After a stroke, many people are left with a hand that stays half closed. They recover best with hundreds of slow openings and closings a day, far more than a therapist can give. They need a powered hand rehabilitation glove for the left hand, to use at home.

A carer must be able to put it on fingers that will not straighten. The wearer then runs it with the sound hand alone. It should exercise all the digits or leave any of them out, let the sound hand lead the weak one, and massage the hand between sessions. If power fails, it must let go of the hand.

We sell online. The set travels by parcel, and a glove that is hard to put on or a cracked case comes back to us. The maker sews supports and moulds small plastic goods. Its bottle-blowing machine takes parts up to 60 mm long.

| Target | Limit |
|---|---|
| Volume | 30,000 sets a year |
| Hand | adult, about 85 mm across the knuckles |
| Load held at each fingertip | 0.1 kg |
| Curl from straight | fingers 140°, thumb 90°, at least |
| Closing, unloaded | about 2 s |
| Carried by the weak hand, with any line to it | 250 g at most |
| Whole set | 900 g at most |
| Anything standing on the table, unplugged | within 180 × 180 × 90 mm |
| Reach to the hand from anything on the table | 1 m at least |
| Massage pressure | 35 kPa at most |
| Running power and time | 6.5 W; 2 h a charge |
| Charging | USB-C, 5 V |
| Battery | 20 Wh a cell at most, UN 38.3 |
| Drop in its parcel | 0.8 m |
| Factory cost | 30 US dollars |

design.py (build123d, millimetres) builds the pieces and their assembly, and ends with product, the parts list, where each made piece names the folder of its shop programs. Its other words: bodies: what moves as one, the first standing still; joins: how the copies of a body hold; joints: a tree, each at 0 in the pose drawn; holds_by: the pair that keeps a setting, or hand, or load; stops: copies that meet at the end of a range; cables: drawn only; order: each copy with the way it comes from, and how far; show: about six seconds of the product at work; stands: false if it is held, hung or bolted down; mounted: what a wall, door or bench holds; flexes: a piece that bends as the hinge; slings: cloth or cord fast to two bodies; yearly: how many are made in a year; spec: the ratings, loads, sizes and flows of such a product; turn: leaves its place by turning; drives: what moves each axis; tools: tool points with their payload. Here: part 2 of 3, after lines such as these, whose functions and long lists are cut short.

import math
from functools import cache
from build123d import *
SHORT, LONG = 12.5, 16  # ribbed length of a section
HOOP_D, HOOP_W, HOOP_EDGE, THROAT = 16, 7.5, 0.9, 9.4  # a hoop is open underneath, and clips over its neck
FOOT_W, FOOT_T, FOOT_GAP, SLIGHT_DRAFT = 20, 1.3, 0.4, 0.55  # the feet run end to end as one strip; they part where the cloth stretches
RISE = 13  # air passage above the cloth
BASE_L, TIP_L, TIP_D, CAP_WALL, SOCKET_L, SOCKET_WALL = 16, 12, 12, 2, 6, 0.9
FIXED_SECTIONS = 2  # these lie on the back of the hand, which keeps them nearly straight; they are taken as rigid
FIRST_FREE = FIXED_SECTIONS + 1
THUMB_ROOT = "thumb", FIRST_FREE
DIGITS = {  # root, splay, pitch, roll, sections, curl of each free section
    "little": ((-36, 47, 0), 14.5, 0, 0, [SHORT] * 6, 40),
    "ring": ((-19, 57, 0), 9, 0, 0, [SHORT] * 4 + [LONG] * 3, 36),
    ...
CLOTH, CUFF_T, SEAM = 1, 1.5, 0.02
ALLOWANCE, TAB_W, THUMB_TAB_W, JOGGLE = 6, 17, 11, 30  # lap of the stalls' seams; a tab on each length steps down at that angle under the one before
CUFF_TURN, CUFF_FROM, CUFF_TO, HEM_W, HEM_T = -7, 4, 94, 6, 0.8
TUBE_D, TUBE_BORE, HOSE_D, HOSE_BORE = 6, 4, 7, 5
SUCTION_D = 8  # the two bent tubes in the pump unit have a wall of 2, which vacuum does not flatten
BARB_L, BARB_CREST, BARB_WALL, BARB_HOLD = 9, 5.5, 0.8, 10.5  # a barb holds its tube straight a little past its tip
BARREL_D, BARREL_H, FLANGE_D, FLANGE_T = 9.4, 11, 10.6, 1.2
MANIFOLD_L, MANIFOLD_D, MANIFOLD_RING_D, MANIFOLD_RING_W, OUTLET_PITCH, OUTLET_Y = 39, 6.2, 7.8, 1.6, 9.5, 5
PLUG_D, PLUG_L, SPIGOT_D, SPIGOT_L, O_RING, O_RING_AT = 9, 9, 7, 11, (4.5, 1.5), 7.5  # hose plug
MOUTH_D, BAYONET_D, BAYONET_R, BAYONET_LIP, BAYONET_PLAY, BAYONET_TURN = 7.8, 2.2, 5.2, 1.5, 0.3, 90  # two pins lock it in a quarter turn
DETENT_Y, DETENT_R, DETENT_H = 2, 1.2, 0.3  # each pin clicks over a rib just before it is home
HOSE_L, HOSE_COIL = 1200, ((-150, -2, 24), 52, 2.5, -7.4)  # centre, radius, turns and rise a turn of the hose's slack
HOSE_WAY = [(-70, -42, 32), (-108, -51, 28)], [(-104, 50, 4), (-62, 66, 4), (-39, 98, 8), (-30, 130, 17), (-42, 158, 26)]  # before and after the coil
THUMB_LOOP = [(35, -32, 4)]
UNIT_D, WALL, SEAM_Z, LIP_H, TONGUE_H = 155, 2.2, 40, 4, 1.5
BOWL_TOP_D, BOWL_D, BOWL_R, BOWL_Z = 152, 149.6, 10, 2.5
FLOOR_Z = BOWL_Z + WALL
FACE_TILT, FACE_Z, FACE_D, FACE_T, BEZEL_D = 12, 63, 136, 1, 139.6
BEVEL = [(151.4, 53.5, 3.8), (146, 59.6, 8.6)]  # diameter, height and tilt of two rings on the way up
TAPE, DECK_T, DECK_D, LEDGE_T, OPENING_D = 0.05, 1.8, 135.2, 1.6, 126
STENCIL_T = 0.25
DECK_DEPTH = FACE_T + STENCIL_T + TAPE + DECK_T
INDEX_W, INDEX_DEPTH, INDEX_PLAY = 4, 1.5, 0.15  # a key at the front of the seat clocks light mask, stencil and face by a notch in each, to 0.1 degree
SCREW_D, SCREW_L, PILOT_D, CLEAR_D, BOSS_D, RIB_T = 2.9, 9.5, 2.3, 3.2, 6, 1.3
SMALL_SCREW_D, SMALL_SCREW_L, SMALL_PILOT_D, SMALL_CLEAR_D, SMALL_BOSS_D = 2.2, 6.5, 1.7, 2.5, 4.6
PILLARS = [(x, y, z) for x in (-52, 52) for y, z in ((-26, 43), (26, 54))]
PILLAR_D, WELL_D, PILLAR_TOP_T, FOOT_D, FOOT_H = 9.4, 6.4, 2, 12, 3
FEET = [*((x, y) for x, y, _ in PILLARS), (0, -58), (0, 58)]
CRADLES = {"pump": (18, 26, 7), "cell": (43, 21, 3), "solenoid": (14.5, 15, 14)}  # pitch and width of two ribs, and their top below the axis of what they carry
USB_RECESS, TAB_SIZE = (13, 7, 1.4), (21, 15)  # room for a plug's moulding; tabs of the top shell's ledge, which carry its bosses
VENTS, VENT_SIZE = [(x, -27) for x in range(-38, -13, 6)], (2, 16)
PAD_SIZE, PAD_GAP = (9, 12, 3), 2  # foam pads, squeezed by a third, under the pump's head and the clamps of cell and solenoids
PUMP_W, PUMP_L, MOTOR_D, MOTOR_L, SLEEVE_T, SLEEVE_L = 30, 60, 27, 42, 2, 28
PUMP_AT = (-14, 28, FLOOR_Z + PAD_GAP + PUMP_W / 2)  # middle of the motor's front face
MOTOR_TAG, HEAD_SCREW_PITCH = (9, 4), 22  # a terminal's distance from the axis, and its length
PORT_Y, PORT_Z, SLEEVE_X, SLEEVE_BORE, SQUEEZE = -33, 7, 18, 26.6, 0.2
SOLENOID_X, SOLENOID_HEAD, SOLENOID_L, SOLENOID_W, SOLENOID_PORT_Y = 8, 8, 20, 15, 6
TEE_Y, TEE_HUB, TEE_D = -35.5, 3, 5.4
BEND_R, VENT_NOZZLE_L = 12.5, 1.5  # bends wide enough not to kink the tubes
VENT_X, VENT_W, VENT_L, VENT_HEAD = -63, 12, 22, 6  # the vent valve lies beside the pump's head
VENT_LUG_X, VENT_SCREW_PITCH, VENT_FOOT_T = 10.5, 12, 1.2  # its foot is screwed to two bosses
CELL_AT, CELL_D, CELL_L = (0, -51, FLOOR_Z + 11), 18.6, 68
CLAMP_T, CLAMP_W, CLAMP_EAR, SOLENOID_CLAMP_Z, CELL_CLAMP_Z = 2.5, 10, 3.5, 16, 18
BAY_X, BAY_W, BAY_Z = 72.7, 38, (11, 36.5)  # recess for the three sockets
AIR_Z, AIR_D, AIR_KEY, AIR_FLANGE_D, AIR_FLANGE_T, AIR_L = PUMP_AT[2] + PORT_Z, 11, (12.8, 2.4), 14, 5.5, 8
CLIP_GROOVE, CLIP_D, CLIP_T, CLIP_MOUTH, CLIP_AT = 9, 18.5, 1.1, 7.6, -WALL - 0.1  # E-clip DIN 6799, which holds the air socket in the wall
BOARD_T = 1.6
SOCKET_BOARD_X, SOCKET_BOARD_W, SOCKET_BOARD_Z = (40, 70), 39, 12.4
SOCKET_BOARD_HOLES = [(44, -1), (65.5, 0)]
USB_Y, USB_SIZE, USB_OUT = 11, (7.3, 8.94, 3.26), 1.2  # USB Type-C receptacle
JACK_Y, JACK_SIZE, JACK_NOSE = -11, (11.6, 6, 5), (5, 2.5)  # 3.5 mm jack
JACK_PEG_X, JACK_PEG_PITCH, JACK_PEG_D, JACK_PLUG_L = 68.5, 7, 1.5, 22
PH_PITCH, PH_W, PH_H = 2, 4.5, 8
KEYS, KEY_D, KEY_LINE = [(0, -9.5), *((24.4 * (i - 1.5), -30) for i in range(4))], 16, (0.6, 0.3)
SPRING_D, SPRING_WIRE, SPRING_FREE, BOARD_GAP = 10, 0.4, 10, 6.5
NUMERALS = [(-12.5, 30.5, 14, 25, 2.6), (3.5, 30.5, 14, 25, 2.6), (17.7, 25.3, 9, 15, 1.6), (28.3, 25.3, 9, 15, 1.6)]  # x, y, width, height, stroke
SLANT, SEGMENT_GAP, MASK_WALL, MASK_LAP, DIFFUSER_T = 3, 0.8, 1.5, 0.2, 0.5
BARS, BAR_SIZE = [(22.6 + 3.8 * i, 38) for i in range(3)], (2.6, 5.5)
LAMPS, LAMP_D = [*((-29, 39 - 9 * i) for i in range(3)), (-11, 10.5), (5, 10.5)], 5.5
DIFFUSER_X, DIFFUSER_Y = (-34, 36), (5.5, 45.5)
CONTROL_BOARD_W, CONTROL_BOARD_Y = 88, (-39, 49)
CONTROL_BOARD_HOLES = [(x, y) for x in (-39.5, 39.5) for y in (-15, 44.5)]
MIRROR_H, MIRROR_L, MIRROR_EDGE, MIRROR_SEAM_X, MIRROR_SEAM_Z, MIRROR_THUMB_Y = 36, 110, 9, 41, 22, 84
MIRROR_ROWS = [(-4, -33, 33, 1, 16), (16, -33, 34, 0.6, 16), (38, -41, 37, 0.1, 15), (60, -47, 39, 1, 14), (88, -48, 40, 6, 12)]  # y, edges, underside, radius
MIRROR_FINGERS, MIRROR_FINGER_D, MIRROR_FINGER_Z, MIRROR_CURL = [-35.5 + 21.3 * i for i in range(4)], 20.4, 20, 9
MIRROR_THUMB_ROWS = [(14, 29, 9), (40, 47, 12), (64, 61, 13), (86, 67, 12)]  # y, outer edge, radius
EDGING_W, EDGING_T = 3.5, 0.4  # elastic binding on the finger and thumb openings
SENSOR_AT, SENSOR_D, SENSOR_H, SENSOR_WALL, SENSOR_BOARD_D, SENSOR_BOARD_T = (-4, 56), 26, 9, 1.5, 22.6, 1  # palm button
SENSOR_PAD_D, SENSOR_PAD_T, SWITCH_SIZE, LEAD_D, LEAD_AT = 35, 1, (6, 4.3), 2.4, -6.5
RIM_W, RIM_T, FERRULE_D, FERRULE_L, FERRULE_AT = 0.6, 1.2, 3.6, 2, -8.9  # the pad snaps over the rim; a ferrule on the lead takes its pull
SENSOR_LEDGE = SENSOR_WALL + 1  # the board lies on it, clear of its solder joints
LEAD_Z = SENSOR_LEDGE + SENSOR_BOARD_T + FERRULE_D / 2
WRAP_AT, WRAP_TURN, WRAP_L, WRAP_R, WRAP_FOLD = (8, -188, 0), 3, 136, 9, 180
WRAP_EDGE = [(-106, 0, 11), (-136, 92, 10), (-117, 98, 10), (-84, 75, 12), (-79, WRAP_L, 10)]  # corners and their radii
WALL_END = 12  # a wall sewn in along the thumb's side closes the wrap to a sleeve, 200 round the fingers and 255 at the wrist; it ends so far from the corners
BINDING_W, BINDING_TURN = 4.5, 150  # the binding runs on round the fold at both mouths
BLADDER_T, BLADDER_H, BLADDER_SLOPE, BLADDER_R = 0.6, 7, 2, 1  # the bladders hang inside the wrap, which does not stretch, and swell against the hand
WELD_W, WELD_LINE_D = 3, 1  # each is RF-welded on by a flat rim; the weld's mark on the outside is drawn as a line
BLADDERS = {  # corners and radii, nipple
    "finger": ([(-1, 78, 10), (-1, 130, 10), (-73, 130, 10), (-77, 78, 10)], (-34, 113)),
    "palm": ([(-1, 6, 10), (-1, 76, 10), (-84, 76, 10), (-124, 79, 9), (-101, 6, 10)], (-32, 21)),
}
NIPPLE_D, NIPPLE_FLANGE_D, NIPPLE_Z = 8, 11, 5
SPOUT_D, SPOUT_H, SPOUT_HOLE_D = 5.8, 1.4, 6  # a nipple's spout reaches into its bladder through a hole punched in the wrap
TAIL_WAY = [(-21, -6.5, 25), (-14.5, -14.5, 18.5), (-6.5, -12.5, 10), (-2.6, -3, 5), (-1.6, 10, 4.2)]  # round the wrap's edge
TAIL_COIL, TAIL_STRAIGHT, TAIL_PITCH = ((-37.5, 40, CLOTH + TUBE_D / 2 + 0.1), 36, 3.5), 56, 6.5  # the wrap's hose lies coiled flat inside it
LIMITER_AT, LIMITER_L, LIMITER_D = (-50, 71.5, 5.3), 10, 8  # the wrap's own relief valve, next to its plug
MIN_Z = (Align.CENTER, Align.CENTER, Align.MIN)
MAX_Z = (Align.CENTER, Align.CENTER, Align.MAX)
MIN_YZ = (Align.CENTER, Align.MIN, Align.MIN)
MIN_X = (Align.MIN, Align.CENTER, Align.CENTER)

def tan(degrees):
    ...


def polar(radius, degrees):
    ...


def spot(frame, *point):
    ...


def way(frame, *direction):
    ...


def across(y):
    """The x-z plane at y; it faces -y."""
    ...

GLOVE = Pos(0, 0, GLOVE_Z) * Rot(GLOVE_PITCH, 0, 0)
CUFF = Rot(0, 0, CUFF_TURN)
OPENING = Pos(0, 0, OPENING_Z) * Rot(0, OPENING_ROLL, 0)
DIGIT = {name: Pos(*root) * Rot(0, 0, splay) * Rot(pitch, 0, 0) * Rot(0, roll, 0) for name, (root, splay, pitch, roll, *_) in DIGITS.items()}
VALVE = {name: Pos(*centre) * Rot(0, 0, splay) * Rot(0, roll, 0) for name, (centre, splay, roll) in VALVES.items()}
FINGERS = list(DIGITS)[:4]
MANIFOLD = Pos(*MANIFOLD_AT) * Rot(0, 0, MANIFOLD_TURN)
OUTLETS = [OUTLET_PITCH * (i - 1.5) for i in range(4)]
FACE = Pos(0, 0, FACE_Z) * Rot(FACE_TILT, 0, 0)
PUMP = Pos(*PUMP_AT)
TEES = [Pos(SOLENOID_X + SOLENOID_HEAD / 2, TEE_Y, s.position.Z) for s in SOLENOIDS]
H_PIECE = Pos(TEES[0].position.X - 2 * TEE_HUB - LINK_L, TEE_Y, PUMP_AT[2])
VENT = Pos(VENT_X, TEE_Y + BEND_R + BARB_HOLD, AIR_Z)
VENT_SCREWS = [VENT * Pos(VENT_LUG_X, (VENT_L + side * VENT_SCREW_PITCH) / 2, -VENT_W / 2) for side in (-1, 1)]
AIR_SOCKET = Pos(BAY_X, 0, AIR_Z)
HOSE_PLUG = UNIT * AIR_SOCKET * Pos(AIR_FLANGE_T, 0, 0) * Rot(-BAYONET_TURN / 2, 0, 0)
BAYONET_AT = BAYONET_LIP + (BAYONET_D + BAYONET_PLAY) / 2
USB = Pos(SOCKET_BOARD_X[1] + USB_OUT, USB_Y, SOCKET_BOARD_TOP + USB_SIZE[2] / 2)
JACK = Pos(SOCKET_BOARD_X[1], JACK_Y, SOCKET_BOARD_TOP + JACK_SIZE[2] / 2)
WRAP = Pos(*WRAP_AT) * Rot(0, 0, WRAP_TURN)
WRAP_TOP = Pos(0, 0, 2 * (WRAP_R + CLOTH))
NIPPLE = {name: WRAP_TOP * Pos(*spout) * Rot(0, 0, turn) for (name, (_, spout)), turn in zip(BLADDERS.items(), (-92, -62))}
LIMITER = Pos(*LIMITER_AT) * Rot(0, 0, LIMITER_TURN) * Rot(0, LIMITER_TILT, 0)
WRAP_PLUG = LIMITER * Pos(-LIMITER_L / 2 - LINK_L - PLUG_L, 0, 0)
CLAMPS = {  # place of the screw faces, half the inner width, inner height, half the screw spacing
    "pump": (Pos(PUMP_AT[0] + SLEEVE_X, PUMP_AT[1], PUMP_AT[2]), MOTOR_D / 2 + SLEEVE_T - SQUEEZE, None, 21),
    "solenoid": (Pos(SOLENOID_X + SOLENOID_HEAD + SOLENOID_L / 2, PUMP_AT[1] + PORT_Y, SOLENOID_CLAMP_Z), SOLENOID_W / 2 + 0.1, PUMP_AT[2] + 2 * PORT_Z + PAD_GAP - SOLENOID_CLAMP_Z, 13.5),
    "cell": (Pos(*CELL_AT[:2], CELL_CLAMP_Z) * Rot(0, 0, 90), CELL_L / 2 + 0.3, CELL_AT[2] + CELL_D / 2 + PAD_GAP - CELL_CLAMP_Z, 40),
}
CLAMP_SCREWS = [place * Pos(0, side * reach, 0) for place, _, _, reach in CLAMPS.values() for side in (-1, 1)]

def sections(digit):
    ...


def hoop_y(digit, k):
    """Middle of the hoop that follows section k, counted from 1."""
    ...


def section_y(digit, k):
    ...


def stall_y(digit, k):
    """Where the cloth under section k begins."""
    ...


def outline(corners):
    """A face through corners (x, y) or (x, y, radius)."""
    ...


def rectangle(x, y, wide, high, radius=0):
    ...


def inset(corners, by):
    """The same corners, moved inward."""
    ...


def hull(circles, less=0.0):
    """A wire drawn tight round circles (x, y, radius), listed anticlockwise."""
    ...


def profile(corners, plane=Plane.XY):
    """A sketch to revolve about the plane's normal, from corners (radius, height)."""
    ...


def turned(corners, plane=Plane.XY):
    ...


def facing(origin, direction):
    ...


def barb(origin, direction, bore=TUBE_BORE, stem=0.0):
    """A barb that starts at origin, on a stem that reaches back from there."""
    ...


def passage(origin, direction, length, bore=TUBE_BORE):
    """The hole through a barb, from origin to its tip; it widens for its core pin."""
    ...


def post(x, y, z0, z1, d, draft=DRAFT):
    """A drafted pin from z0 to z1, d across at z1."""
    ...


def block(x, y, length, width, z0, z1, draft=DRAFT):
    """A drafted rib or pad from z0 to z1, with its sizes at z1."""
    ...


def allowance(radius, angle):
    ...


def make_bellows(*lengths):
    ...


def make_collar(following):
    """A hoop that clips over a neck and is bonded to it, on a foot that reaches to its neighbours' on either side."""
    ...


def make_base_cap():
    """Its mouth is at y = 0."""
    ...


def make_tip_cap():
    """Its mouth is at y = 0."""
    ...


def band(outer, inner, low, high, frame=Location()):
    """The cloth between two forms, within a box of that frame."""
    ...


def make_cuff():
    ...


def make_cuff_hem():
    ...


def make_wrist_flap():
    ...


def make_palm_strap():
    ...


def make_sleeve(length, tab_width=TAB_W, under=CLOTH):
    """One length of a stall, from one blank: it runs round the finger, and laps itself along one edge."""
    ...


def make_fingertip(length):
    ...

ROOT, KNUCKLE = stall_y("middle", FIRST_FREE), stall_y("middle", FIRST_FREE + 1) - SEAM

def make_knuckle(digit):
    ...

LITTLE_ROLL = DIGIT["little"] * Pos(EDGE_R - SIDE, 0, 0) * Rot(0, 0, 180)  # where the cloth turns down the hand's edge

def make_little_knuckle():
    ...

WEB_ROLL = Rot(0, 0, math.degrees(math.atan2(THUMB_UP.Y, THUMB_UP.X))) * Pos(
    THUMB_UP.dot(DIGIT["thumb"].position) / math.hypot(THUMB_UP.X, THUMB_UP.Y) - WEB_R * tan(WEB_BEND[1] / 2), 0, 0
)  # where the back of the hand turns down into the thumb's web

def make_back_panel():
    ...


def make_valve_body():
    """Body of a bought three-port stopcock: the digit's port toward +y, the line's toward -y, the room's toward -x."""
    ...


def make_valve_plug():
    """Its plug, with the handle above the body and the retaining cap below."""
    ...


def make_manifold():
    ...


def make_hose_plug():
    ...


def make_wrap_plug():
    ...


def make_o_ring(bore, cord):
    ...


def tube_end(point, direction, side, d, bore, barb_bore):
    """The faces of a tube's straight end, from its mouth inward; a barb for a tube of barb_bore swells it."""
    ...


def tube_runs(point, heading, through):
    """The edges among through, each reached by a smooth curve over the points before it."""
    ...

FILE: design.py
def make_tube(start, end, through=(), d=TUBE_D, bore=TUBE_BORE, over=(TUBE_BORE, TUBE_BORE)):
    """A soft tube as it lies. start and end: a point, and the direction from there into the tube; over: the size of the barb in each end."""
    a, b = (point + direction * (BARB_HOLD if size else SOCKET_L) for (point, direction), size in zip((start, end), over))
    seam = facing(a, start[1]).x_dir
    faces = tube_end(*start, seam, d, bore, over[0])
    for run in tube_runs(a, start[1], [*through, Edge.make_line(b, end[0])])[:-1]:
        faces += [Face.sweep(Edge.make_circle(r, Plane(run @ 0, seam, run % 0)), run) for r in (d / 2, bore / 2)]
        seam = Vector(faces[-1].vertices().sort_by_distance(run @ 1)[0]) - run @ 1
    faces += tube_end(*end, seam, d, bore, over[1])
    with BuildPart() as part:
        add(Solid(Shell(faces)))
    return part.part


def port(frame, point, direction):
    return spot(frame, *point), way(frame, *direction)


def valve_port(digit, sense):
    return port(VALVE[digit], (0, sense * FLANGE_D / 2, 0), (0, sense, 0))


def make_branch_tube(digit):
    return make_tube(valve_port(digit, 1), port(DIGIT[digit], (0, SOCKET_L, RISE), (0, -1, 0)), over=(TUBE_BORE, None))


def make_feed_tube(digit):
    if digit == "thumb":
        return make_tube(port(MANIFOLD, (MANIFOLD_L / 2, 0, 0), (1, 0, 0)), valve_port(digit, -1), THUMB_LOOP)
    return make_tube(port(MANIFOLD, (OUTLETS[FINGERS.index(digit)], OUTLET_Y, 0), (0, 1, 0)), valve_port(digit, -1))


def arc(centre, radius, first, last):
    """A level arc from one angle to the other."""
    return Edge.make_three_point_arc(*(Vector(centre) + polar(radius, angle) for angle in (first, (first + last) / 2, last)))


def coil(centre, radius, turns, rise, first, sense):
    """Points along a coil, eight a turn. It begins at that angle, and runs anticlockwise if sense is 1."""
    return [Vector(centre) + polar(radius, first + sense * 45 * i) + Vector(0, 0, rise * i / 8) for i in range(round(8 * turns) + 1)]


def make_main_hose():
    points = coil(*HOSE_COIL, -90, -1)
    slack = Edge.make_spline(points, [(-1, 0, 0), (1, 0, 0)], scale=False)
    halves = round(2 * HOSE_COIL[2])
    through = [*HOSE_WAY[0], *(slack.trim(i / halves, (i + 1) / halves) for i in range(halves)), *HOSE_WAY[1]]
    return make_tube(port(GLOVE * MANIFOLD, (-MANIFOLD_L / 2, 0, 0), (-1, 0, 0)), port(HOSE_PLUG, (PLUG_L, 0, 0), (1, 0, 0)), through, HOSE_D, HOSE_BORE, (HOSE_BORE, HOSE_BORE))


# ---- Pump unit: shells and panel
def bowl(less, top):
    r = BOWL_D / 2 - less
    lean = (BOWL_TOP_D - BOWL_D) / 2 / (SEAM_Z - BOWL_Z)
    return turned([(0, BOWL_Z + less), (r, BOWL_Z + less, BOWL_R - less), (r + lean * (top - BOWL_Z - less), top), (0, top)])


def bay(reach):
    """The recess for the sockets, from its floor so far outward."""
    mouth = lambda grow: outline(rectangle(0, sum(BAY_Z) / 2, BAY_W + 2 * grow, BAY_Z[1] - BAY_Z[0] + 2 * grow, 3)).outer_wire()
    return Solid.make_loft([Plane.YZ.offset(BAY_X + x) * mouth(x * tan(3)) for x in (0, reach)], True)


def socket_openings(reach=10):
    """The bay and the holes in it, which a slide forms."""
    x = BAY_X - WALL - 1
    slot = lambda w, h, x0: Solid.extrude(Plane.YZ.offset(x0) * outline(rectangle(USB_Y, USB.position.Z, w, h, h / 2 - 0.3)), (BAY_X + 1 - x0, 0, 0))
    air, jack = (Solid.make_cylinder(d / 2, WALL + 2, facing((x, y, z), (1, 0, 0))) for d, y, z in ((AIR_D + 0.3, 0, AIR_Z), (JACK_NOSE[0] + 0.6, JACK_Y, JACK.position.Z)))
    keyways = Solid.extrude(Plane.YZ.offset(x) * outline(rectangle(0, AIR_Z, *(size + 0.3 for size in AIR_KEY))), (WALL + 2, 0, 0))
    return bay(reach).fuse(air, keyways, jack, slot(USB_SIZE[1] + 0.6, USB_SIZE[2] + 0.6, x), slot(*USB_RECESS[:2], BAY_X - USB_RECESS[2]))


def wells():
    """The screw wells, which four of the feet cover."""
    return [post(x, y, BOWL_Z, z - PILLAR_TOP_T, WELL_D).fuse(post(x, y, z - PILLAR_TOP_T, z, CLEAR_D)) for x, y, z in PILLARS]


def make_lower_shell():
    bosses = [(*tuple(s.position), BOSS_D, PILOT_D) for s in (*CLAMP_SCREWS, *VENT_SCREWS)] + [(x, y, SOCKET_BOARD_Z, SMALL_BOSS_D, SMALL_PILOT_D) for x, y in SOCKET_BOARD_HOLES]
    root = FLOOR_Z - 1
    with BuildPart() as fittings:
        for name, (pitch, width, below) in CRADLES.items():
            x, y, _ = CLAMPS[name][0].position
            add([block(x + side * pitch / 2, y, RIB_T, width, root, (CELL_AT if name == "cell" else PUMP_AT)[2] - below) for side in (-1, 1)])
        with Locations(PUMP * Pos(SLEEVE_X, 0, 0)):
            Cylinder(CLAMPS["pump"][1], SLEEVE_L, rotation=(0, 90, 0), mode=Mode.SUBTRACT)
        with Locations(CELL_AT):
            Cylinder(CELL_D / 2, CELL_L, rotation=(0, 90, 0), mode=Mode.SUBTRACT)
        for x, y, z, d, _ in bosses:
            add(post(x, y, root, z, d))
        for x, y, z in (s.position for s in VENT_SCREWS):  # a rib from each boss carries the vent valve
            add(block((x + VENT_X) / 2, y, VENT_LUG_X, RIB_T, root, z, SLIGHT_DRAFT))
        for x, y, z in PILLARS:
            add(post(x, y, root, z, PILLAR_D))
        add(block(BAY_X + 10, 0, 2 * (10 + WALL - 0.2), BAY_W + 2 * WALL, root, BAY_Z[1] + WALL, 0.55))
        add(bowl(WALL / 2, 2 * SEAM_Z), mode=Mode.INTERSECT)
    with BuildPart() as part:
        add(bowl(0, SEAM_Z))
        add(post(0, 0, SEAM_Z, SEAM_Z + TONGUE_H, UNIT_D - 2 * WALL - 0.6, 4))
        add(bowl(WALL, SEAM_Z + TONGUE_H), mode=Mode.SUBTRACT)
        add(fittings.part)
        add(wells(), mode=Mode.SUBTRACT)
        add([post(x, y, BOWL_Z, FOOT_H, FOOT_D + 0.6) for x, y in FEET], mode=Mode.SUBTRACT)
        for x, y, z, _, pilot in bosses:
            add(post(x, y, z, max(z - SCREW_L - 3.5, FLOOR_Z), pilot - 0.15, SLIGHT_DRAFT), mode=Mode.SUBTRACT)
        with BuildSketch(Plane.XY.offset(FLOOR_Z)):
            with Locations(VENTS):
                SlotOverall(VENT_SIZE[1], VENT_SIZE[0], rotation=90)
        extrude(amount=-WALL, taper=2, mode=Mode.SUBTRACT)
        add(socket_openings(), mode=Mode.SUBTRACT)
    return part.part


def ring(d, z, tilt=0.0):
    return Pos(0, 0, z) * Rot(tilt, 0, 0) * Wire.make_circle(d / 2)


def top_shell_room():
    ledge = FACE * Pos(0, 0, -DECK_DEPTH - LEDGE_T) * Wire.make_circle(BEZEL_D / 2 - WALL)
    rim = ring(UNIT_D - 2 * WALL - 0.2, SEAM_Z + TONGUE_H + 0.5)
    middle = ring(BEVEL[0][0] - 2 * WALL, BEVEL[0][1] - 2, BEVEL[0][2])
    return Solid.make_loft([ring(UNIT_D - 2 * WALL, SEAM_Z), rim], True).fuse(Solid.make_loft([rim, middle, ledge]))


def index_notch():
    return rectangle(0, -FACE_D / 2, INDEX_W + INDEX_PLAY, 2 * INDEX_DEPTH + INDEX_PLAY)


def make_top_shell():
    lip, seat = UNIT_D / 2, FACE_D / 2 + 0.35
    with BuildPart() as part:
        revolve(profile([(0, SEAM_Z), (lip, SEAM_Z), (lip - 0.1, SEAM_Z + LIP_H - 0.8), (lip - 0.7, SEAM_Z + LIP_H), (0, SEAM_Z + LIP_H)]), Axis.Z)
        loft([Face(ring(*r)) for r in ((UNIT_D - 1.4, SEAM_Z + LIP_H), *BEVEL, (BEZEL_D, FACE_Z, FACE_TILT))])
        add(top_shell_room(), mode=Mode.SUBTRACT)
        for x, y, z in PILLARS:
            add(post(x, y, FACE_Z + y * tan(FACE_TILT) - 1, z, BOSS_D))
            add(post(x, y, z, z + SCREW_L - 1, PILOT_D - 0.1, 0.4), mode=Mode.SUBTRACT)
        add(FACE * post(0, 0, 0, -DECK_DEPTH, 2 * (seat - DECK_DEPTH * tan(FACE_TILT + 1)), FACE_TILT + 1), mode=Mode.SUBTRACT)
        add(FACE * block(0, -FACE_D / 2, INDEX_W, 2 * INDEX_DEPTH, -DECK_DEPTH - 0.2, 0))
        with BuildSketch(Plane.XY.offset(SEAM_Z)):
            Circle(OPENING_D / 2)
            with Locations([(x + math.copysign(6, x), y * 1.1) for x, y, _ in PILLARS]):
                RectangleRounded(*TAB_SIZE, 3, mode=Mode.SUBTRACT)
        extrude(amount=SEAM_Z, mode=Mode.SUBTRACT)
    return part.part


def numeral_point(numeral, u, v):
    return numeral[0] + u + v * tan(SLANT), numeral[1] + v


def segments(numeral):
    """The seven bars a to g of a numeral, each as its corners."""
    _, _, wide, high, stroke = numeral
    u, v, half, gap = (wide - stroke) / 2, (high - stroke) / 2, stroke / 2, SEGMENT_GAP
    bars = []
    for a, b in [((-u, v), (u, v)), ((u, v), (u, 0)), ((u, 0), (u, -v)), ((-u, -v), (u, -v)), ((-u, 0), (-u, -v)), ((-u, v), (-u, 0)), ((-u, 0), (u, 0))]:
        a, b = Vector(a), Vector(b)
        run = (b - a).normalized()
        side = Vector(-run.Y, run.X) * half
        a, b = a + run * gap, b - run * gap
        bars.append([numeral_point(numeral, p.X, p.Y) for p in (a, a + run * half - side, b - run * half - side, b, b - run * half + side, a + run * half + side)])
    return bars


def window_corners():
    return [bar for numeral in NUMERALS for bar in segments(numeral)] + [rectangle(x, y, *BAR_SIZE) for x, y in BARS]


def make_face():
    """An unbroken lens, taped down all round; the display shines through it."""
    with BuildPart() as part:
        with BuildSketch():
            Circle(FACE_D / 2)
            add(outline(index_notch()), mode=Mode.SUBTRACT)
        extrude(amount=FACE_T)
        with BuildSketch(Plane.XY.offset(FACE_T)):  # rings that the keys are found by
            with Locations(KEYS):
                Circle((KEY_D + KEY_LINE[0]) / 2)
                Circle((KEY_D - KEY_LINE[0]) / 2, mode=Mode.SUBTRACT)
        extrude(amount=-KEY_LINE[1], mode=Mode.SUBTRACT)
    return part.part


def make_stencil():
    with BuildPart() as part:
        with BuildSketch():
            Circle(FACE_D / 2)
            add([outline(c) for c in (*window_corners(), index_notch())], mode=Mode.SUBTRACT)
            with Locations(LAMPS):
                Circle(LAMP_D / 2, mode=Mode.SUBTRACT)
        extrude(amount=STENCIL_T)
    return part.part


def diffuser_corners(grow=0.0):
    return rectangle(sum(DIFFUSER_X) / 2, sum(DIFFUSER_Y) / 2, DIFFUSER_X[1] - DIFFUSER_X[0] + 2 * grow, DIFFUSER_Y[1] - DIFFUSER_Y[0] + 2 * grow, 2)


def make_diffuser():
    with BuildPart() as part:
        with BuildSketch():
            add(outline(diffuser_corners()))
        extrude(amount=DIFFUSER_T)
    return part.part


def tunnel(corners, z0, z1):
    """A drafted prism that has these corners at z1."""
    return Solid.make_loft([Pos(0, 0, z) * outline(inset(corners, by)).outer_wire() for z, by in ((z0, -abs(z1 - z0) * tan(0.55)), (z1, 0))], True)


def make_light_mask():
    """The deck under the face, with a tunnel for each lamp, guides for the touch springs and the board's bosses. Its underside is at z = 0."""
    low = 0.3 - BOARD_GAP
    box = lambda n, wide, high, v=0: [numeral_point(n, x, y) for x, y, _ in rectangle(0, v, wide, high)]
    with BuildPart() as part:
        add(post(0, 0, 0, DECK_T, DECK_D, 3))
        add(tunnel(index_notch(), DECK_T, 0), mode=Mode.SUBTRACT)
        for n in NUMERALS:
            add(tunnel(box(n, n[2] + 2 * MASK_WALL, n[3] + 2 * MASK_WALL), 0, low))
        add(tunnel(rectangle(BARS[1][0], BARS[1][1] - 1, BARS[2][0] - BARS[0][0] + BAR_SIZE[0] + 2 * MASK_WALL, BAR_SIZE[1] + 2 + 2 * MASK_WALL), 0, low))
        for x, y in LAMPS:
            add(post(x, y, 0, low, LAMP_D + 2 * MASK_WALL))
        add(block(*LAMPS[1], 2 * MASK_WALL + LAMP_D - 1.5, LAMPS[0][1] - LAMPS[2][1], 0, low))
        for x, y in LAMPS:
            add(post(x, y, low, DECK_T, LAMP_D), mode=Mode.SUBTRACT)
        for x, y in KEYS:
            add(post(x, y, 0, low + 2, SPRING_D + 0.6 + 2 * MASK_WALL))
            add(post(x, y, low + 2, 0, SPRING_D + 0.6), mode=Mode.SUBTRACT)
        for x, y in CONTROL_BOARD_HOLES:
            add(post(x, y, 0, -BOARD_GAP, SMALL_BOSS_D))
            add(post(x, y, -BOARD_GAP, 0, SMALL_PILOT_D - 0.05, 0.4), mode=Mode.SUBTRACT)
        add([tunnel(inset(c, MASK_LAP), low, DECK_T) for c in window_corners()], mode=Mode.SUBTRACT)
        add([tunnel(box(n, n[2] - 2 * n[4] - 2 * MASK_WALL, (n[3] - 3 * n[4]) / 2 - 2 * MASK_WALL, side * (n[3] - n[4]) / 4), low, 0) for n in NUMERALS for side in (-1, 1)], mode=Mode.SUBTRACT)
        with BuildSketch(Plane.XY.offset(DECK_T)):
            add(outline(diffuser_corners(0.2)))
        extrude(amount=-DIFFUSER_T, mode=Mode.SUBTRACT)
    return part.part


@cache
def make_touch_spring():
    with BuildPart() as part:
        Cylinder(SPRING_D / 2, BOARD_GAP, align=MIN_Z)
        Cylinder(SPRING_D / 2 - SPRING_WIRE, BOARD_GAP, align=MIN_Z, mode=Mode.SUBTRACT)
    return part.part


def control_board_corners():
    return rectangle(0, sum(CONTROL_BOARD_Y) / 2, CONTROL_BOARD_W, CONTROL_BOARD_Y[1] - CONTROL_BOARD_Y[0], 3)


def socket_board_corners():
    return rectangle(sum(SOCKET_BOARD_X) / 2, 0, SOCKET_BOARD_X[1] - SOCKET_BOARD_X[0], SOCKET_BOARD_W, 2)


def bare_board(corners, holes, pegs=()):
    with BuildPart() as part:
        with BuildSketch():
            add(outline(corners))
            with Locations(holes):
                Circle(SMALL_CLEAR_D / 2, mode=Mode.SUBTRACT)
            for peg in pegs:
                with Locations(peg):
                    Circle(JACK_PEG_D / 2, mode=Mode.SUBTRACT)
        extrude(amount=BOARD_T)
    return part.part


def make_control_board():
    return bare_board(control_board_corners(), CONTROL_BOARD_HOLES)


def make_socket_board():
    return bare_board(socket_board_corners(), SOCKET_BOARD_HOLES, [(JACK_PEG_X - i * JACK_PEG_PITCH, JACK_Y) for i in (0, 1)])


# ---- Pump unit: air parts, cell and their clamps
def clamp_section(name, grow):
    """What a clamp goes over, so much larger: a half round, or a drafted box."""
    _, half, high, _ = CLAMPS[name]
    r = half + grow
    if high is None:
        return Face(Wire([Edge.make_three_point_arc((r, 0), (0, r), (-r, 0)), Edge.make_line((-r, 0), (r, 0))]))
    foot = r + high * tan(1.2)
    return outline([(foot, 0), (r, high + grow, 0.3 + grow), (-r, high + grow, 0.3 + grow), (-foot, 0)])


def clamp_sides(name):
    return block(0, 0, CLAMP_W, 4 * CLAMPS[name][3], 0, 25, 1)


@cache
def make_clamp(name):
    reach = CLAMPS[name][3]
    with BuildPart() as part:
        with BuildSketch(Plane.YZ):
            add(clamp_section(name, CLAMP_T))
        extrude(amount=CLAMP_W, both=True)
        with BuildSketch():
            RectangleRounded(CLAMP_W + 2, 2 * (reach + CLAMP_EAR), 3)
        extrude(amount=CLAMP_T)
        with BuildSketch(Plane.YZ):
            add(clamp_section(name, 0))
        extrude(amount=CLAMP_W, both=True, mode=Mode.SUBTRACT)
        add(clamp_sides(name), mode=Mode.INTERSECT)
        with GridLocations(0, 2 * reach, 1, 2):
            Hole(CLEAR_D / 2)
    return part.part


def make_pump():
    """Diaphragm pump: the motor along +x, the head toward -y with its two ports."""
    half, head = PUMP_W / 2, PUMP_W / 2 - PUMP_L
    with BuildPart() as part:
        with Locations((-half, half - PUMP_L / 2, 0)):
            Box(PUMP_W, PUMP_L, PUMP_W)
        chamfer(part.edges().filter_by(Axis.Y), 1.5)
        for y in (PORT_Y + 10, PORT_Y - 8):
            with BuildSketch(across(y)):
                with Locations((-half, 0)):
                    Rectangle(PUMP_W + 1, PUMP_W + 1)
                    Rectangle(PUMP_W - 1, PUMP_W - 1, mode=Mode.SUBTRACT)
            extrude(amount=0.5, mode=Mode.SUBTRACT)
        with BuildSketch(across(head)):
            with Locations((-half, 0)), GridLocations(HEAD_SCREW_PITCH, HEAD_SCREW_PITCH, 2, 2):
                Circle(2.4)
        extrude(amount=1.6)
        for z in (PORT_Z, -PORT_Z):
            add(barb((0, PORT_Y, z), (1, 0, 0)))
            add(passage((-6, PORT_Y, z), (1, 0, 0), BARB_L + 6), mode=Mode.SUBTRACT)
        with Locations((-6, PORT_Y, 0)):
            Cylinder(5, 2 * PORT_Z + 4, mode=Mode.SUBTRACT)
    return part.part


def make_pump_motor():
    r = MOTOR_D / 2
    with BuildPart() as part:
        revolve(profile([(0, 0), (r, 0), (r, MOTOR_L, 1), (4, MOTOR_L), (4, MOTOR_L + 2), (0, MOTOR_L + 2)], Plane.YZ), Axis.X)
        with Locations([(MOTOR_L, y, 0) for y in (-MOTOR_TAG[0], MOTOR_TAG[0])]):
            Box(MOTOR_TAG[1], 0.5, 2.8, align=MIN_X)
    return part.part


def make_pump_sleeve():
    with BuildPart() as part:
        with BuildSketch(Plane.YZ):
            Circle(MOTOR_D / 2 + SLEEVE_T)
            Circle(SLEEVE_BORE / 2, mode=Mode.SUBTRACT)
        extrude(amount=SLEEVE_L / 2, both=True)
    return part.part


def foam_pad_corners():
    return rectangle(0, 0, *PAD_SIZE[:2], 1.5)


@cache
def make_foam_pad():
    with BuildPart() as part:
        with BuildSketch():
            add(outline(foam_pad_corners()))
        extrude(amount=PAD_SIZE[2])
    return part.part


SOLENOID_END = SOLENOID_HEAD + SOLENOID_L


@cache
def make_solenoid():
    """3/2 valve: the pump's port toward -x, the glove's toward -y, the room's through the core at +x."""
    side = (SOLENOID_HEAD / 2, -SOLENOID_PORT_Y, 0)
    with BuildPart() as part:
        Box(SOLENOID_HEAD, 2 * SOLENOID_PORT_Y, 2 * SOLENOID_PORT_Y, align=MIN_X)
        with Locations((SOLENOID_HEAD, 0, 0)):
            Box(SOLENOID_L, SOLENOID_W, 2 * PORT_Z, align=MIN_X)
        with Locations((SOLENOID_HEAD + 1.5, 0, 0)):
            Box(SOLENOID_L - 3, SOLENOID_W, 2 * PORT_Z - 2.4, align=MIN_X, mode=Mode.SUBTRACT)
        revolve(profile([(0, SOLENOID_HEAD), (PORT_Z - 1.5, SOLENOID_HEAD), (PORT_Z - 1.5, SOLENOID_END), (1.8, SOLENOID_END), (1.8, SOLENOID_END + VENT_NOZZLE_L), (0, SOLENOID_END + VENT_NOZZLE_L)], Plane.YZ), Axis.X)
        add([barb((0, 0, 0), (-1, 0, 0)), barb(side, (0, -1, 0))])
        add(passage((SOLENOID_HEAD / 2 + 1.5, 0, 0), (-1, 0, 0), BARB_L + SOLENOID_HEAD / 2 + 1.5), mode=Mode.SUBTRACT)
        add(passage((SOLENOID_HEAD / 2, 0, 0), (0, -1, 0), BARB_L + SOLENOID_PORT_Y), mode=Mode.SUBTRACT)
        add(Solid.make_cylinder(1, SOLENOID_L, facing((SOLENOID_END + VENT_NOZZLE_L, 0, 0), (-1, 0, 0))), mode=Mode.SUBTRACT)
    return part.part


TEE_WAYS = [(1, 0, 0), (-1, 0, 0), (0, 1, 0)]


@cache
def make_tee():
    """A bought barbed tee."""
    with BuildPart() as part:
        Cylinder(TEE_D / 2, 2 * TEE_HUB, rotation=(0, 90, 0))
        for direction in TEE_WAYS:
            add(barb(Vector(direction) * TEE_HUB, direction, stem=TEE_HUB))
        for direction in TEE_WAYS:
            add(passage((0, 0, 0), direction, TEE_HUB + BARB_L), mode=Mode.SUBTRACT)
    return part.part


def make_h_piece():
    """A bought barbed H: two runs with a bridge between them."""
    with BuildPart() as part:
        Cylinder(TEE_D / 2 - 0.2, 2 * PORT_Z)
        with Locations((0, 0, PORT_Z), (0, 0, -PORT_Z)):
            Cylinder(TEE_D / 2, 2 * TEE_HUB, rotation=(0, 90, 0))
        for z in (PORT_Z, -PORT_Z):
            add([barb((sense * TEE_HUB, 0, z), (sense, 0, 0)) for sense in (1, -1)])
            add([passage((0, 0, z), (sense, 0, 0), TEE_HUB + BARB_L) for sense in (1, -1)], mode=Mode.SUBTRACT)
        Cylinder(TUBE_BORE / 2 - BARB_WALL + 0.1, 2 * PORT_Z, mode=Mode.SUBTRACT)
    return part.part


def make_vent_solenoid():
    """2/2 valve: the glove's port toward -y, the room's through the core at +y, and a foot toward +x."""
    half, r = VENT_W / 2, VENT_W / 2 - 1.5
    with BuildPart() as part:
        Box(VENT_W, VENT_L, VENT_W, align=(Align.CENTER, Align.MIN, Align.CENTER))
        with Locations((0, VENT_HEAD, 1.2 - half)):
            Box(VENT_W, VENT_L - VENT_HEAD - 1.5, VENT_W - 2.4, align=MIN_YZ, mode=Mode.SUBTRACT)
        add(turned([(0, 0), (r, 0), (r, VENT_L), (1.8, VENT_L), (1.8, VENT_L + VENT_NOZZLE_L), (0, VENT_L + VENT_NOZZLE_L)], facing((0, 0, 0), (0, 1, 0))))
        with BuildSketch(Plane.XY.offset(-half)):
            add(outline(rectangle(VENT_LUG_X / 2 + 2, VENT_L / 2, VENT_LUG_X + 3, VENT_SCREW_PITCH + 2 * CLAMP_EAR, 2)))
            with Locations((VENT_LUG_X, VENT_L / 2)), GridLocations(0, VENT_SCREW_PITCH, 1, 2):
                Circle(CLEAR_D / 2, mode=Mode.SUBTRACT)
        extrude(amount=VENT_FOOT_T)
        add(barb((0, 0, 0), (0, -1, 0)))
        add(passage((0, VENT_HEAD, 0), (0, -1, 0), VENT_HEAD + BARB_L), mode=Mode.SUBTRACT)
        add(Solid.make_cylinder(1, VENT_L + VENT_NOZZLE_L, facing((0, 0, 0), (0, 1, 0))), mode=Mode.SUBTRACT)
    return part.part


@cache
def make_relief_valve():
    with BuildPart() as part:
        revolve(profile([(0, 0), (4, 0, 1), (4, 8), (3, 8), (3, 11), (1, 11), (1, 8), (0, 8)], Plane.YZ), Axis.X)
        add(barb((0, 0, 0), (-1, 0, 0)))
        add(passage((2, 0, 0), (-1, 0, 0), BARB_L + 2), mode=Mode.SUBTRACT)
    return part.part


@cache
def make_link_tube(length):
    return make_tube(port(Location(), (0, 0, 0), (1, 0, 0)), port(Location(), (length, 0, 0), (-1, 0, 0)))


def make_vent_tube():
    bend = arc((VENT_X + BEND_R, TEE_Y + BEND_R, AIR_Z), BEND_R, 270, 180)
    through = [Edge.make_line(spot(H_PIECE, -TEE_HUB - BARB_HOLD, 0, PORT_Z), bend @ 0), bend]
    return make_tube(port(H_PIECE, (-TEE_HUB, 0, PORT_Z), (-1, 0, 0)), port(VENT, (0, 0, 0), (0, -1, 0)), through, SUCTION_D)

def make_outlet_tube():
    x = BAY_X - AIR_L - BARB_HOLD - BEND_R  # its run past the solenoids
    first, second = arc((x - BEND_R, TEE_Y + BEND_R, AIR_Z), BEND_R, -90, 0), arc((x + BEND_R, -BEND_R, AIR_Z), BEND_R, 180, 90)
    through = [Edge.make_line(spot(TEES[0], TEE_HUB + BARB_HOLD, 0, 0), first @ 0), first, Edge.make_line(first @ 1, second @ 0), second]
    return make_tube(port(TEES[0], (TEE_HUB, 0, 0), (1, 0, 0)), port(AIR_SOCKET, (-AIR_L, 0, 0), (-1, 0, 0)), through, SUCTION_D)


AIR_DEPTH = AIR_FLANGE_T - SPIGOT_L - 0.5


def air_socket_bore():
    """The plug's bore with its lead-in, and the two slots by which the pins enter."""
    r, mouth, step = SPIGOT_D / 2, MOUTH_D / 2, AIR_FLANGE_T - BAYONET_AT - 2
    bore = turned([(0, AIR_DEPTH), (r, AIR_DEPTH), (r, step - 1), (mouth, step), (mouth, AIR_FLANGE_T - 0.4), (mouth + 0.4, AIR_FLANGE_T), (0, AIR_FLANGE_T)], Plane.YZ)
    slots = Plane.YZ.offset(AIR_FLANGE_T) * Face.make_rect(BAYONET_D + 2 * BAYONET_PLAY, 2 * (BAYONET_R + BAYONET_PLAY))
    return bore.fuse(Solid.extrude(slots, (-BAYONET_LIP, 0, 0)).rotate(Axis.X, BAYONET_TURN / 2))


def air_socket_passage():
    return passage((AIR_DEPTH, 0, 0), (-1, 0, 0), AIR_L + AIR_DEPTH + BARB_L)


def make_air_socket():
    """Bulkhead socket: the plug's pins turn in two windows, from a stop in line with the slots to one past the ribs. Two keys in the wall keep it from turning with them."""
    r, back = AIR_D / 2, CLIP_AT - CLIP_T - 0.15
    swing = polar(BAYONET_R, BAYONET_TURN / 2).Y + polar(BAYONET_D / 2, BAYONET_TURN / 2).X
    shank = [(0, -AIR_L), (r - 0.8, -AIR_L), (r, 0.8 - AIR_L), (r, back), (CLIP_GROOVE / 2, back), (CLIP_GROOVE / 2, CLIP_AT), (r, CLIP_AT), (r, 0)]
    with BuildPart() as part:
        revolve(profile([*shank, (AIR_FLANGE_D / 2, 0), (AIR_FLANGE_D / 2, AIR_FLANGE_T, 0.6), (0, AIR_FLANGE_T)], Plane.YZ), Axis.X)
        with BuildSketch(Plane.YZ):
            Rectangle(*AIR_KEY)
        extrude(amount=0.4 - WALL)
        add(barb((-AIR_L, 0, 0), (-1, 0, 0)))
        for side in (-1, 1):
            window = block(AIR_FLANGE_T - BAYONET_AT, 0, BAYONET_D + BAYONET_PLAY, 2 * swing, side * AIR_FLANGE_D, 0, 0.55)
            rib = Solid.make_cylinder(DETENT_R, AIR_FLANGE_D, facing((AIR_FLANGE_T - BAYONET_LIP + DETENT_R - DETENT_H, side * DETENT_Y, 0), (0, 0, side)))
            add(window.cut(rib), mode=Mode.SUBTRACT)
        add(air_socket_bore(), mode=Mode.SUBTRACT)
        add(air_socket_passage(), mode=Mode.SUBTRACT)
    return part.part


def make_socket_clip():
    with BuildPart() as part:
        with BuildSketch():
            Circle(CLIP_D / 2)
            Circle(CLIP_GROOVE / 2, mode=Mode.SUBTRACT)
            Rectangle(CLIP_D, CLIP_MOUTH, align=MIN_X[:2], mode=Mode.SUBTRACT)
        extrude(amount=CLIP_T)
    return part.part


def make_cell():
    with BuildPart() as part:
        Cylinder(CELL_D / 2, CELL_L, rotation=(0, 90, 0))
        fillet(part.edges().filter_by(GeomType.CIRCLE), 1)
    return part.part


# ---- Connectors, screws and feet
@cache
def make_connector(ways):
    """A keyed JST PH header with its lead's plug in it."""
    length = PH_PITCH * (ways + 1)
    with BuildPart() as part:
        Box(length - 0.1, PH_W, 6, align=MIN_Z)
        Box(length - 1.2, PH_W - 1.2, PH_H, align=MIN_Z)
        with Locations((0, -PH_W / 2, 2)):
            Box(length - 4, 0.8, 4, align=MIN_Z, mode=Mode.SUBTRACT)
    return part.part


def make_usb_socket():
    with BuildPart() as part:
        with BuildSketch(Plane.YZ):
            RectangleRounded(*USB_SIZE[1:], 1.4)
        extrude(amount=-USB_SIZE[0])
        with BuildSketch(Plane.YZ):
            RectangleRounded(8.34, 2.56, 1.1)
            Rectangle(6.7, 0.7, mode=Mode.SUBTRACT)
        extrude(amount=-6.2, mode=Mode.SUBTRACT)
    return part.part


def make_jack_socket():
    with BuildPart() as part:
        Box(*JACK_SIZE, align=(Align.MAX, Align.CENTER, Align.CENTER))
        with BuildSketch(Plane.YZ):
            Circle(JACK_NOSE[0] / 2 - 0.05)
        extrude(amount=JACK_NOSE[1])
        with BuildSketch(Plane.YZ.offset(JACK_NOSE[1])):
            Circle(3.5 / 2)
        extrude(amount=-JACK_SIZE[0] - JACK_NOSE[1], mode=Mode.SUBTRACT)
    return part.part


def make_jack_plug():
    with BuildPart() as part:
        revolve(profile([(0, -14), (1.2, -14), (1.75, -12.5), (1.75, 0), (2.6, 0), (2.6, 1), (3.5, 1), (3.5, 14), (2, JACK_PLUG_L), (0, JACK_PLUG_L)], Plane.YZ), Axis.X)
    return part.part


@cache
def make_screw(d, length):
    head, high = 1.9 * d, 0.83 * d
    with BuildPart() as part:
        revolve(profile([(0, -length), (0.1 * d, -length), (d / 2, 0.8 * d - length), (d / 2, 0), (head / 2, 0), (head / 2, high, 0.4 * d), (0, high)]), Axis.Z)
        with Locations((0, 0, high)):
            for turn in (0, 90):
                Box(d, 0.2 * d, high / 2, rotation=(0, 0, turn), align=MAX_Z, mode=Mode.SUBTRACT)
    return part.part


@cache
def make_foot():
    with BuildPart() as part:
        Cone(FOOT_D / 2 - 1, FOOT_D / 2, FOOT_H, align=MAX_Z)
    return part.part


# ---- Mirror glove
def pouch(rows, edge, less):
    """A loft through rows (y, circles), closed past the last one with an edge of that radius."""
    end, last = rows[-1]
    turns = [math.radians(a) for a in range(0, 91, 18)]
    cap = [across(end + (edge - less) * math.sin(a)) * hull(last, edge - (edge - less) * math.cos(a)) for a in turns]
    return Solid.make_loft([across(y) * hull(circles, less) for y, circles in rows]).fuse(Solid.make_loft(cap))


def finger_stub(x, less):
    return Solid.make_cylinder(MIRROR_FINGER_D / 2 - less, 31, facing((x, MIRROR_L - 25, MIRROR_FINGER_Z), (0, 1, tan(MIRROR_CURL))))


def mirror_thumb_form(less):
    return pouch([(y, [(10, MIRROR_H / 2, r), (x - r, MIRROR_H / 2, r)]) for y, x, r in MIRROR_THUMB_ROWS], MIRROR_EDGE / 2, less)


@cache
def mirror_form(less):
    """An open palm with four finger stubs and a thumb, so much smaller all round."""
    palm = [(y, [(x0 + r, MIRROR_H - r, r), (x0 + r, under + r, r), (x1 - r, under + r, r), (x1 - r, MIRROR_H - r, r)]) for y, x0, x1, under, r in MIRROR_ROWS]
    return pouch(palm, MIRROR_EDGE, less).fuse(mirror_thumb_form(less), *(finger_stub(x, less) for x in MIRROR_FINGERS))


def make_mirror_glove():
    """The palm's panel, down to the seam that runs along both edges and between the fingers."""
    return band(mirror_form(0), mirror_form(CUFF_T), (-100, 0, MIRROR_SEAM_Z), (MIRROR_SEAM_X, MIRROR_L, 100))


def make_mirror_back():
    return band(mirror_form(0), mirror_form(CUFF_T), (-100, 0, -10), (MIRROR_SEAM_X, MIRROR_L, MIRROR_SEAM_Z))


def make_mirror_thumb():
    return band(mirror_form(0), mirror_form(CUFF_T), (MIRROR_SEAM_X, 0, -10), (100, MIRROR_THUMB_Y, 100))


def make_mirror_hem():
    return band(mirror_form(-HEM_T), mirror_form(0), (-100, 0, -10), (100, HEM_W, 100))


@cache
def make_finger_binding():
    return band(finger_stub(0, -EDGING_T), finger_stub(0, 0), (-100, MIRROR_L - EDGING_W, -10), (100, MIRROR_L, 100))


def make_thumb_binding():
    return band(mirror_thumb_form(-EDGING_T), mirror_thumb_form(0), (MIRROR_SEAM_X, MIRROR_THUMB_Y - EDGING_W, -10), (100, MIRROR_THUMB_Y, 100))


def lead_notch():
    return block(0, 1 - SENSOR_D / 2, LEAD_D, 4.4, SENSOR_H, LEAD_Z - LEAD_D / 2)


def make_sensor_case():
    r, bore = SENSOR_D / 2, SENSOR_D / 2 - SENSOR_WALL
    with BuildPart() as part:
        outside = [(0, 0), (r - 0.12, 0, 2), (r, SENSOR_H - RIM_T), (r + RIM_W, SENSOR_H - RIM_T), (r + RIM_W, SENSOR_H)]
        inside = [(bore + 0.1, SENSOR_H), (bore, SENSOR_LEDGE), (bore - 1.3, SENSOR_LEDGE), (bore - 1.6, SENSOR_WALL), (0, SENSOR_WALL)]
        revolve(profile(outside + inside), Axis.Z)
        add(lead_notch(), mode=Mode.SUBTRACT)
    return part.part


def make_sensor_board():
    with BuildPart() as part:
        Cylinder(SENSOR_BOARD_D / 2, SENSOR_BOARD_T, align=MIN_Z)
    return part.part


def make_palm_switch():
    with BuildPart() as part:
        Box(SWITCH_SIZE[0], SWITCH_SIZE[0], 3.4, align=MIN_Z)
        Cylinder(1.75, SWITCH_SIZE[1], align=MIN_Z)
    return part.part


def make_sensor_pad():
    """A soft lid over the switch; its skirt holds the board down, and its lip hooks under the case's rim."""
    r, rim, skirt, floor = SENSOR_D / 2, SENSOR_D / 2 + RIM_W, SENSOR_D / 2 - SENSOR_WALL - 0.1, SENSOR_LEDGE + SENSOR_BOARD_T - SENSOR_H
    pip = floor + SWITCH_SIZE[1]
    inner = [(0, pip), (1.5, pip), (1.8, 0), (skirt - 1.2, 0), (skirt - 1.1, floor), (skirt - 0.1, floor), (skirt, 0)]
    lip = [(rim, 0), (rim, -RIM_T), (r, -RIM_T), (r, -RIM_T - 0.3), (rim, -2 * RIM_T), (rim + 1.1, -2 * RIM_T), (rim + 1.2, 0)]
    with BuildPart() as part:
        revolve(profile([*inner, *lip, (SENSOR_PAD_D / 2, 0), (SENSOR_PAD_D / 2, SENSOR_PAD_T), (0, SENSOR_PAD_T)]), Axis.Z)
        add(block(0, -skirt, LEAD_D + 0.1, 4, floor, LEAD_Z + LEAD_D / 2 - SENSOR_H), mode=Mode.SUBTRACT)
    return part.part


def make_ferrule():
    with BuildPart() as part:
        with BuildSketch(Plane.XZ):
            Circle(FERRULE_D / 2)
            Circle(LEAD_D / 2, mode=Mode.SUBTRACT)
        extrude(amount=FERRULE_L / 2, both=True)
    return part.part


# ---- Massage wrap
def wrap_corners():
    """The wrap laid flat: two mittens, with the fold between them."""
    return WRAP_EDGE + [(allowance(WRAP_R, WRAP_FOLD) - x, y, r) for x, y, r in WRAP_EDGE[::-1]]


def make_wrap():
    face = outline(WRAP_EDGE + [(0, WRAP_L), (0, 0)])
    with BuildPart() as part:
        extrude(face, amount=CLOTH)
        extrude(WRAP_TOP * face, amount=-CLOTH)
        with BuildSketch(Plane.YZ):
            Rectangle(WRAP_L, CLOTH, align=Align.MIN)
        revolve(axis=Axis((0, 0, WRAP_R + CLOTH), (0, -1, 0)), revolution_arc=WRAP_FOLD)
        with Locations(*NIPPLE.values()):
            Hole(SPOUT_HOLE_D / 2, CLOTH)
    return part.part


def wall_corners(less=0.0):
    """The line of the wall along the thumb's side, so far inside the wrap's edge."""
    first, *bends, last = WRAP_EDGE
    a, b = (Vector(end[:2]) + (Vector(bend[:2]) - Vector(end[:2])).normalized() * WALL_END for end, bend in ((first, bends[0]), (last, bends[-1])))
    return inset([first, (a.X, a.Y), *bends, (b.X, b.Y), last, (0, WRAP_L), (0, 0)], less)[1:-3]


def make_wrap_wall():
    with BuildPart() as part:
        with BuildSketch():
            add(outline(wall_corners() + wall_corners(CLOTH)[::-1]))
        extrude(amount=2 * WRAP_R)
    return part.part


def binding_corners(end=0.0):
    """The binding laid flat; both its arms run so far past the fold's beginning."""
    edge = WRAP_EDGE + [(0, WRAP_L, 0), (0, 0, 0)]
    return [(end, 0, 0), *WRAP_EDGE, (end, WRAP_L, 0), (end, WRAP_L - BINDING_W, 0), *inset(edge, BINDING_W)[:-2][::-1], (end, BINDING_W, 0)]


def make_wrap_binding():
    with BuildPart() as part:
        with BuildSketch():
            add(outline(binding_corners()))
        extrude(amount=CLOTH)
        with BuildSketch(Plane.YZ):
            with Locations((0, 0), (WRAP_L - BINDING_W, 0)):
                Rectangle(BINDING_W, CLOTH, align=Align.MIN)
        revolve(axis=Axis((0, 0, -WRAP_R - CLOTH), (0, 1, 0)), revolution_arc=BINDING_TURN)
    return part.part


def bladder_form(name, less, past=0.0):
    """A cushion that hangs from its rim at z = 0, so much smaller toward the hand; it runs so far past its welded face."""
    corners, deep = BLADDERS[name][0], BLADDER_H - BLADDER_T
    root = WELD_W + (BLADDER_R + less) * math.tan(math.atan2(deep, BLADDER_SLOPE) / 2)
    levels = [(less - BLADDER_T, root), (less - BLADDER_H, root + BLADDER_SLOPE)]
    cushion = Solid.make_loft([Pos(0, 0, z) * outline(inset(corners, by)).outer_wire() for z, by in levels], True)
    rim = Solid.extrude(Pos(0, 0, past) * outline(corners), (0, 0, less - BLADDER_T - past))
    form = cushion.fuse(rim)
    crown, shoulder, _ = form.faces().filter_by(Plane.XY).sort_by(Axis.Z)
    form = form.fillet(BLADDER_R + less, shoulder.inner_wires()[0].edges())
    return form.fillet(BLADDER_R + BLADDER_T - less, crown.edges())


@cache
def make_bladder(name):
    with BuildPart() as part:
        add(bladder_form(name, 0))
        add(bladder_form(name, BLADDER_T, 0.5), mode=Mode.SUBTRACT)
    return part.part


@cache
def make_nipple(senses):
    """A bought weld-on nipple, with a barb toward each of those sides."""
    r, spigot = NIPPLE_D / 2, SPOUT_D / 2
    with BuildPart() as part:
        revolve(profile([(0, -SPOUT_H), (spigot, -SPOUT_H), (spigot, 0), (NIPPLE_FLANGE_D / 2, 0), (NIPPLE_FLANGE_D / 2, 1), (r, 1), (r - 0.2, NIPPLE_Z + r, 1.6), (0, NIPPLE_Z + r)]), Axis.Z)
        for s in senses:
            add(barb((s * r, 0, NIPPLE_Z), (s, 0, 0), stem=2))
        add(post(0, 0, -SPOUT_H, NIPPLE_Z + 1.5, 3.2), mode=Mode.SUBTRACT)
        for s in senses:
            add(passage((0, 0, NIPPLE_Z), (s, 0, 0), r + BARB_L), mode=Mode.SUBTRACT)
    return part.part


def nipple_port(name, sense):
    return port(NIPPLE[name], (sense * NIPPLE_D / 2, 0, NIPPLE_Z), (sense, 0, 0))


def make_wrap_tube():
    return make_tube(nipple_port("finger", 1), nipple_port("palm", -1))


def make_wrap_tail():
    (x, y, z), radius, turns = TAIL_COIL
    bends = [arc((x - i % 2 * TAIL_PITCH / 2, y + (1 - i % 2) * TAIL_STRAIGHT, z), radius - i * TAIL_PITCH / 2, 180 * i, 180 * (i + 1)) for i in range(round(2 * turns))]
    starts = [Vector(x + radius, y, z), *(bend @ 1 for bend in bends)]
    through = [*TAIL_WAY, *(edge for start, bend in zip(starts, bends) for edge in (Edge.make_line(start, bend @ 0), bend))]
    return make_tube(nipple_port("palm", 1), port(LIMITER, (LIMITER_L / 2, 0, 0), (1, 0, 0)), through)


def make_wrap_relief_valve():
    """In line between two barbs; it blows off through its cap."""
    r, half = LIMITER_D / 2, LIMITER_L / 2
    with BuildPart() as part:
        Cylinder(r, LIMITER_L, rotation=(0, 90, 0))
        revolve(profile([(0, 0), (r - 0.5, 0), (r - 0.5, 9), (r, 9), (r, 13), (1, 13), (1, 10), (0, 10)], Plane.XZ), Axis.Y)
        for sense in (1, -1):
            add(barb((sense * half, 0, 0), (sense, 0, 0)))
            add(passage((0, 0, 0), (sense, 0, 0), half + BARB_L), mode=Mode.SUBTRACT)
    return part.part


# ---- Where the copies of the actuators' pieces go: (digit, section)
ALL_SECTIONS = [(digit, k) for digit in DIGITS for k in range(1, len(sections(digit)) + 1)]
FREE_SECTIONS = [(digit, k) for digit, k in ALL_SECTIONS if k > FIXED_SECTIONS]
HOOPS = [(digit, k) for digit, k in ALL_SECTIONS if k < len(sections(digit))]
STALLS = [(digit, k) for digit, k in FREE_SECTIONS if digit == "thumb" or k > FIRST_FREE]
SIZED = {length: [(digit, k) for digit, k in ALL_SECTIONS if sections(digit)[k - 1] == length] for length in (SHORT, LONG)}
BELLOWS = {length: [(digit, k) for digit, k in SIZED[length] if k > FIXED_SECTIONS] for length in SIZED}
COLLARS = {length: [(digit, k) for digit, k in HOOPS if sections(digit)[k] == length] for length in SIZED}
SLEEVES = {length: [s for s in SIZED[length] if s in STALLS and s in HOOPS and s != THUMB_ROOT] for length in SIZED}
FINGERTIPS = {length: [s for s in SIZED[length] if s not in HOOPS] for length in SIZED}


def along(digit, y, z=0.0):
    return GLOVE * DIGIT[digit] * Pos(0, y, z)


if __name__ == "__main__":
    assembly = Compound(children=[
        GLOVE * CUFF * OPENING * make_cuff(),  # Cuff-1
        GLOVE * CUFF * OPENING * make_cuff_hem(),  # Cuff hem-1
        GLOVE * CUFF * OPENING * make_wrist_flap(),  # Wrist flap-1
        GLOVE * CUFF * OPENING * make_palm_strap(),  # Palm strap-1
        GLOVE * WEB_ROLL * make_back_panel(),  # Back panel-1
        GLOVE * LITTLE_ROLL * make_little_knuckle(),  # Little knuckle-1
        along("ring", ROOT) * make_knuckle("ring"),  # Ring knuckle-1
        along("middle", ROOT) * make_knuckle("middle"),  # Middle knuckle-1
        along("index", ROOT) * make_knuckle("index"),  # Index knuckle-1
        along("thumb", ROOT) * make_sleeve(SHORT, THUMB_TAB_W, CUFF_T),  # Thumb sleeve-1
        *[along(d, stall_y(d, k)) * make_sleeve(SHORT) for d, k in SLEEVES[SHORT]],  # Short sleeve
        *[along(d, stall_y(d, k)) * make_sleeve(LONG) for d, k in SLEEVES[LONG]],  # Long sleeve
        *[along(d, stall_y(d, k)) * make_fingertip(SHORT) for d, k in FINGERTIPS[SHORT]],  # Short fingertip
        *[along(d, stall_y(d, k)) * make_fingertip(LONG) for d, k in FINGERTIPS[LONG]],  # Long fingertip
        *[along(d, BASE_L) * make_base_cap() for d in DIGITS],  # Base cap
        *[along(d, BASE_L, RISE) * make_bellows(*[SHORT] * FIXED_SECTIONS) for d in DIGITS],  # Root bellows
        *[along(d, section_y(d, k) - SHORT / 2, RISE) * make_bellows(SHORT) for d, k in BELLOWS[SHORT]],  # Short bellows
        *[along(d, section_y(d, k) - LONG / 2, RISE) * make_bellows(LONG) for d, k in BELLOWS[LONG]],  # Long bellows
        *[along(d, hoop_y(d, k)) * make_collar(SHORT) for d, k in COLLARS[SHORT]],  # Short collar
        *[along(d, hoop_y(d, k)) * make_collar(LONG) for d, k in COLLARS[LONG]],  # Long collar
        *[along(d, hoop_y(d, len(sections(d))) - HOOP_W / 2) * make_tip_cap() for d in DIGITS],  # Tip cap
        *[GLOVE * VALVE[d] * make_valve_body() for d in DIGITS],  # Valve body
        *[GLOVE * VALVE[d] * make_valve_plug() for d in DIGITS],  # Valve plug
        GLOVE * make_branch_tube("little"),  # Little branch tube-1
        GLOVE * make_branch_tube("ring"),  # Ring branch tube-1
        GLOVE * make_branch_tube("middle"),  # Middle branch tube-1
        GLOVE * make_branch_tube("index"),  # Index branch tube-1
        GLOVE * make_branch_tube("thumb"),  # Thumb branch tube-1
        GLOVE * make_feed_tube("little"),  # Little feed tube-1
        GLOVE * make_feed_tube("ring"),  # Ring feed tube-1
        GLOVE * make_feed_tube("middle"),  # Middle feed tube-1
        GLOVE * make_feed_tube("index"),  # Index feed tube-1
        GLOVE * make_feed_tube("thumb"),  # Thumb feed tube-1
        GLOVE * MANIFOLD * make_manifold(),  # Manifold-1
        make_main_hose(),  # Main hose-1
        HOSE_PLUG * make_hose_plug(),  # Hose plug-1
        WRAP * WRAP_PLUG * make_wrap_plug(),  # Wrap plug-1
        *[place * Pos(-O_RING_AT, 0, 0) * Rot(0, 90, 0) * make_o_ring(*O_RING) for place in (HOSE_PLUG, WRAP * WRAP_PLUG)],  # O-ring
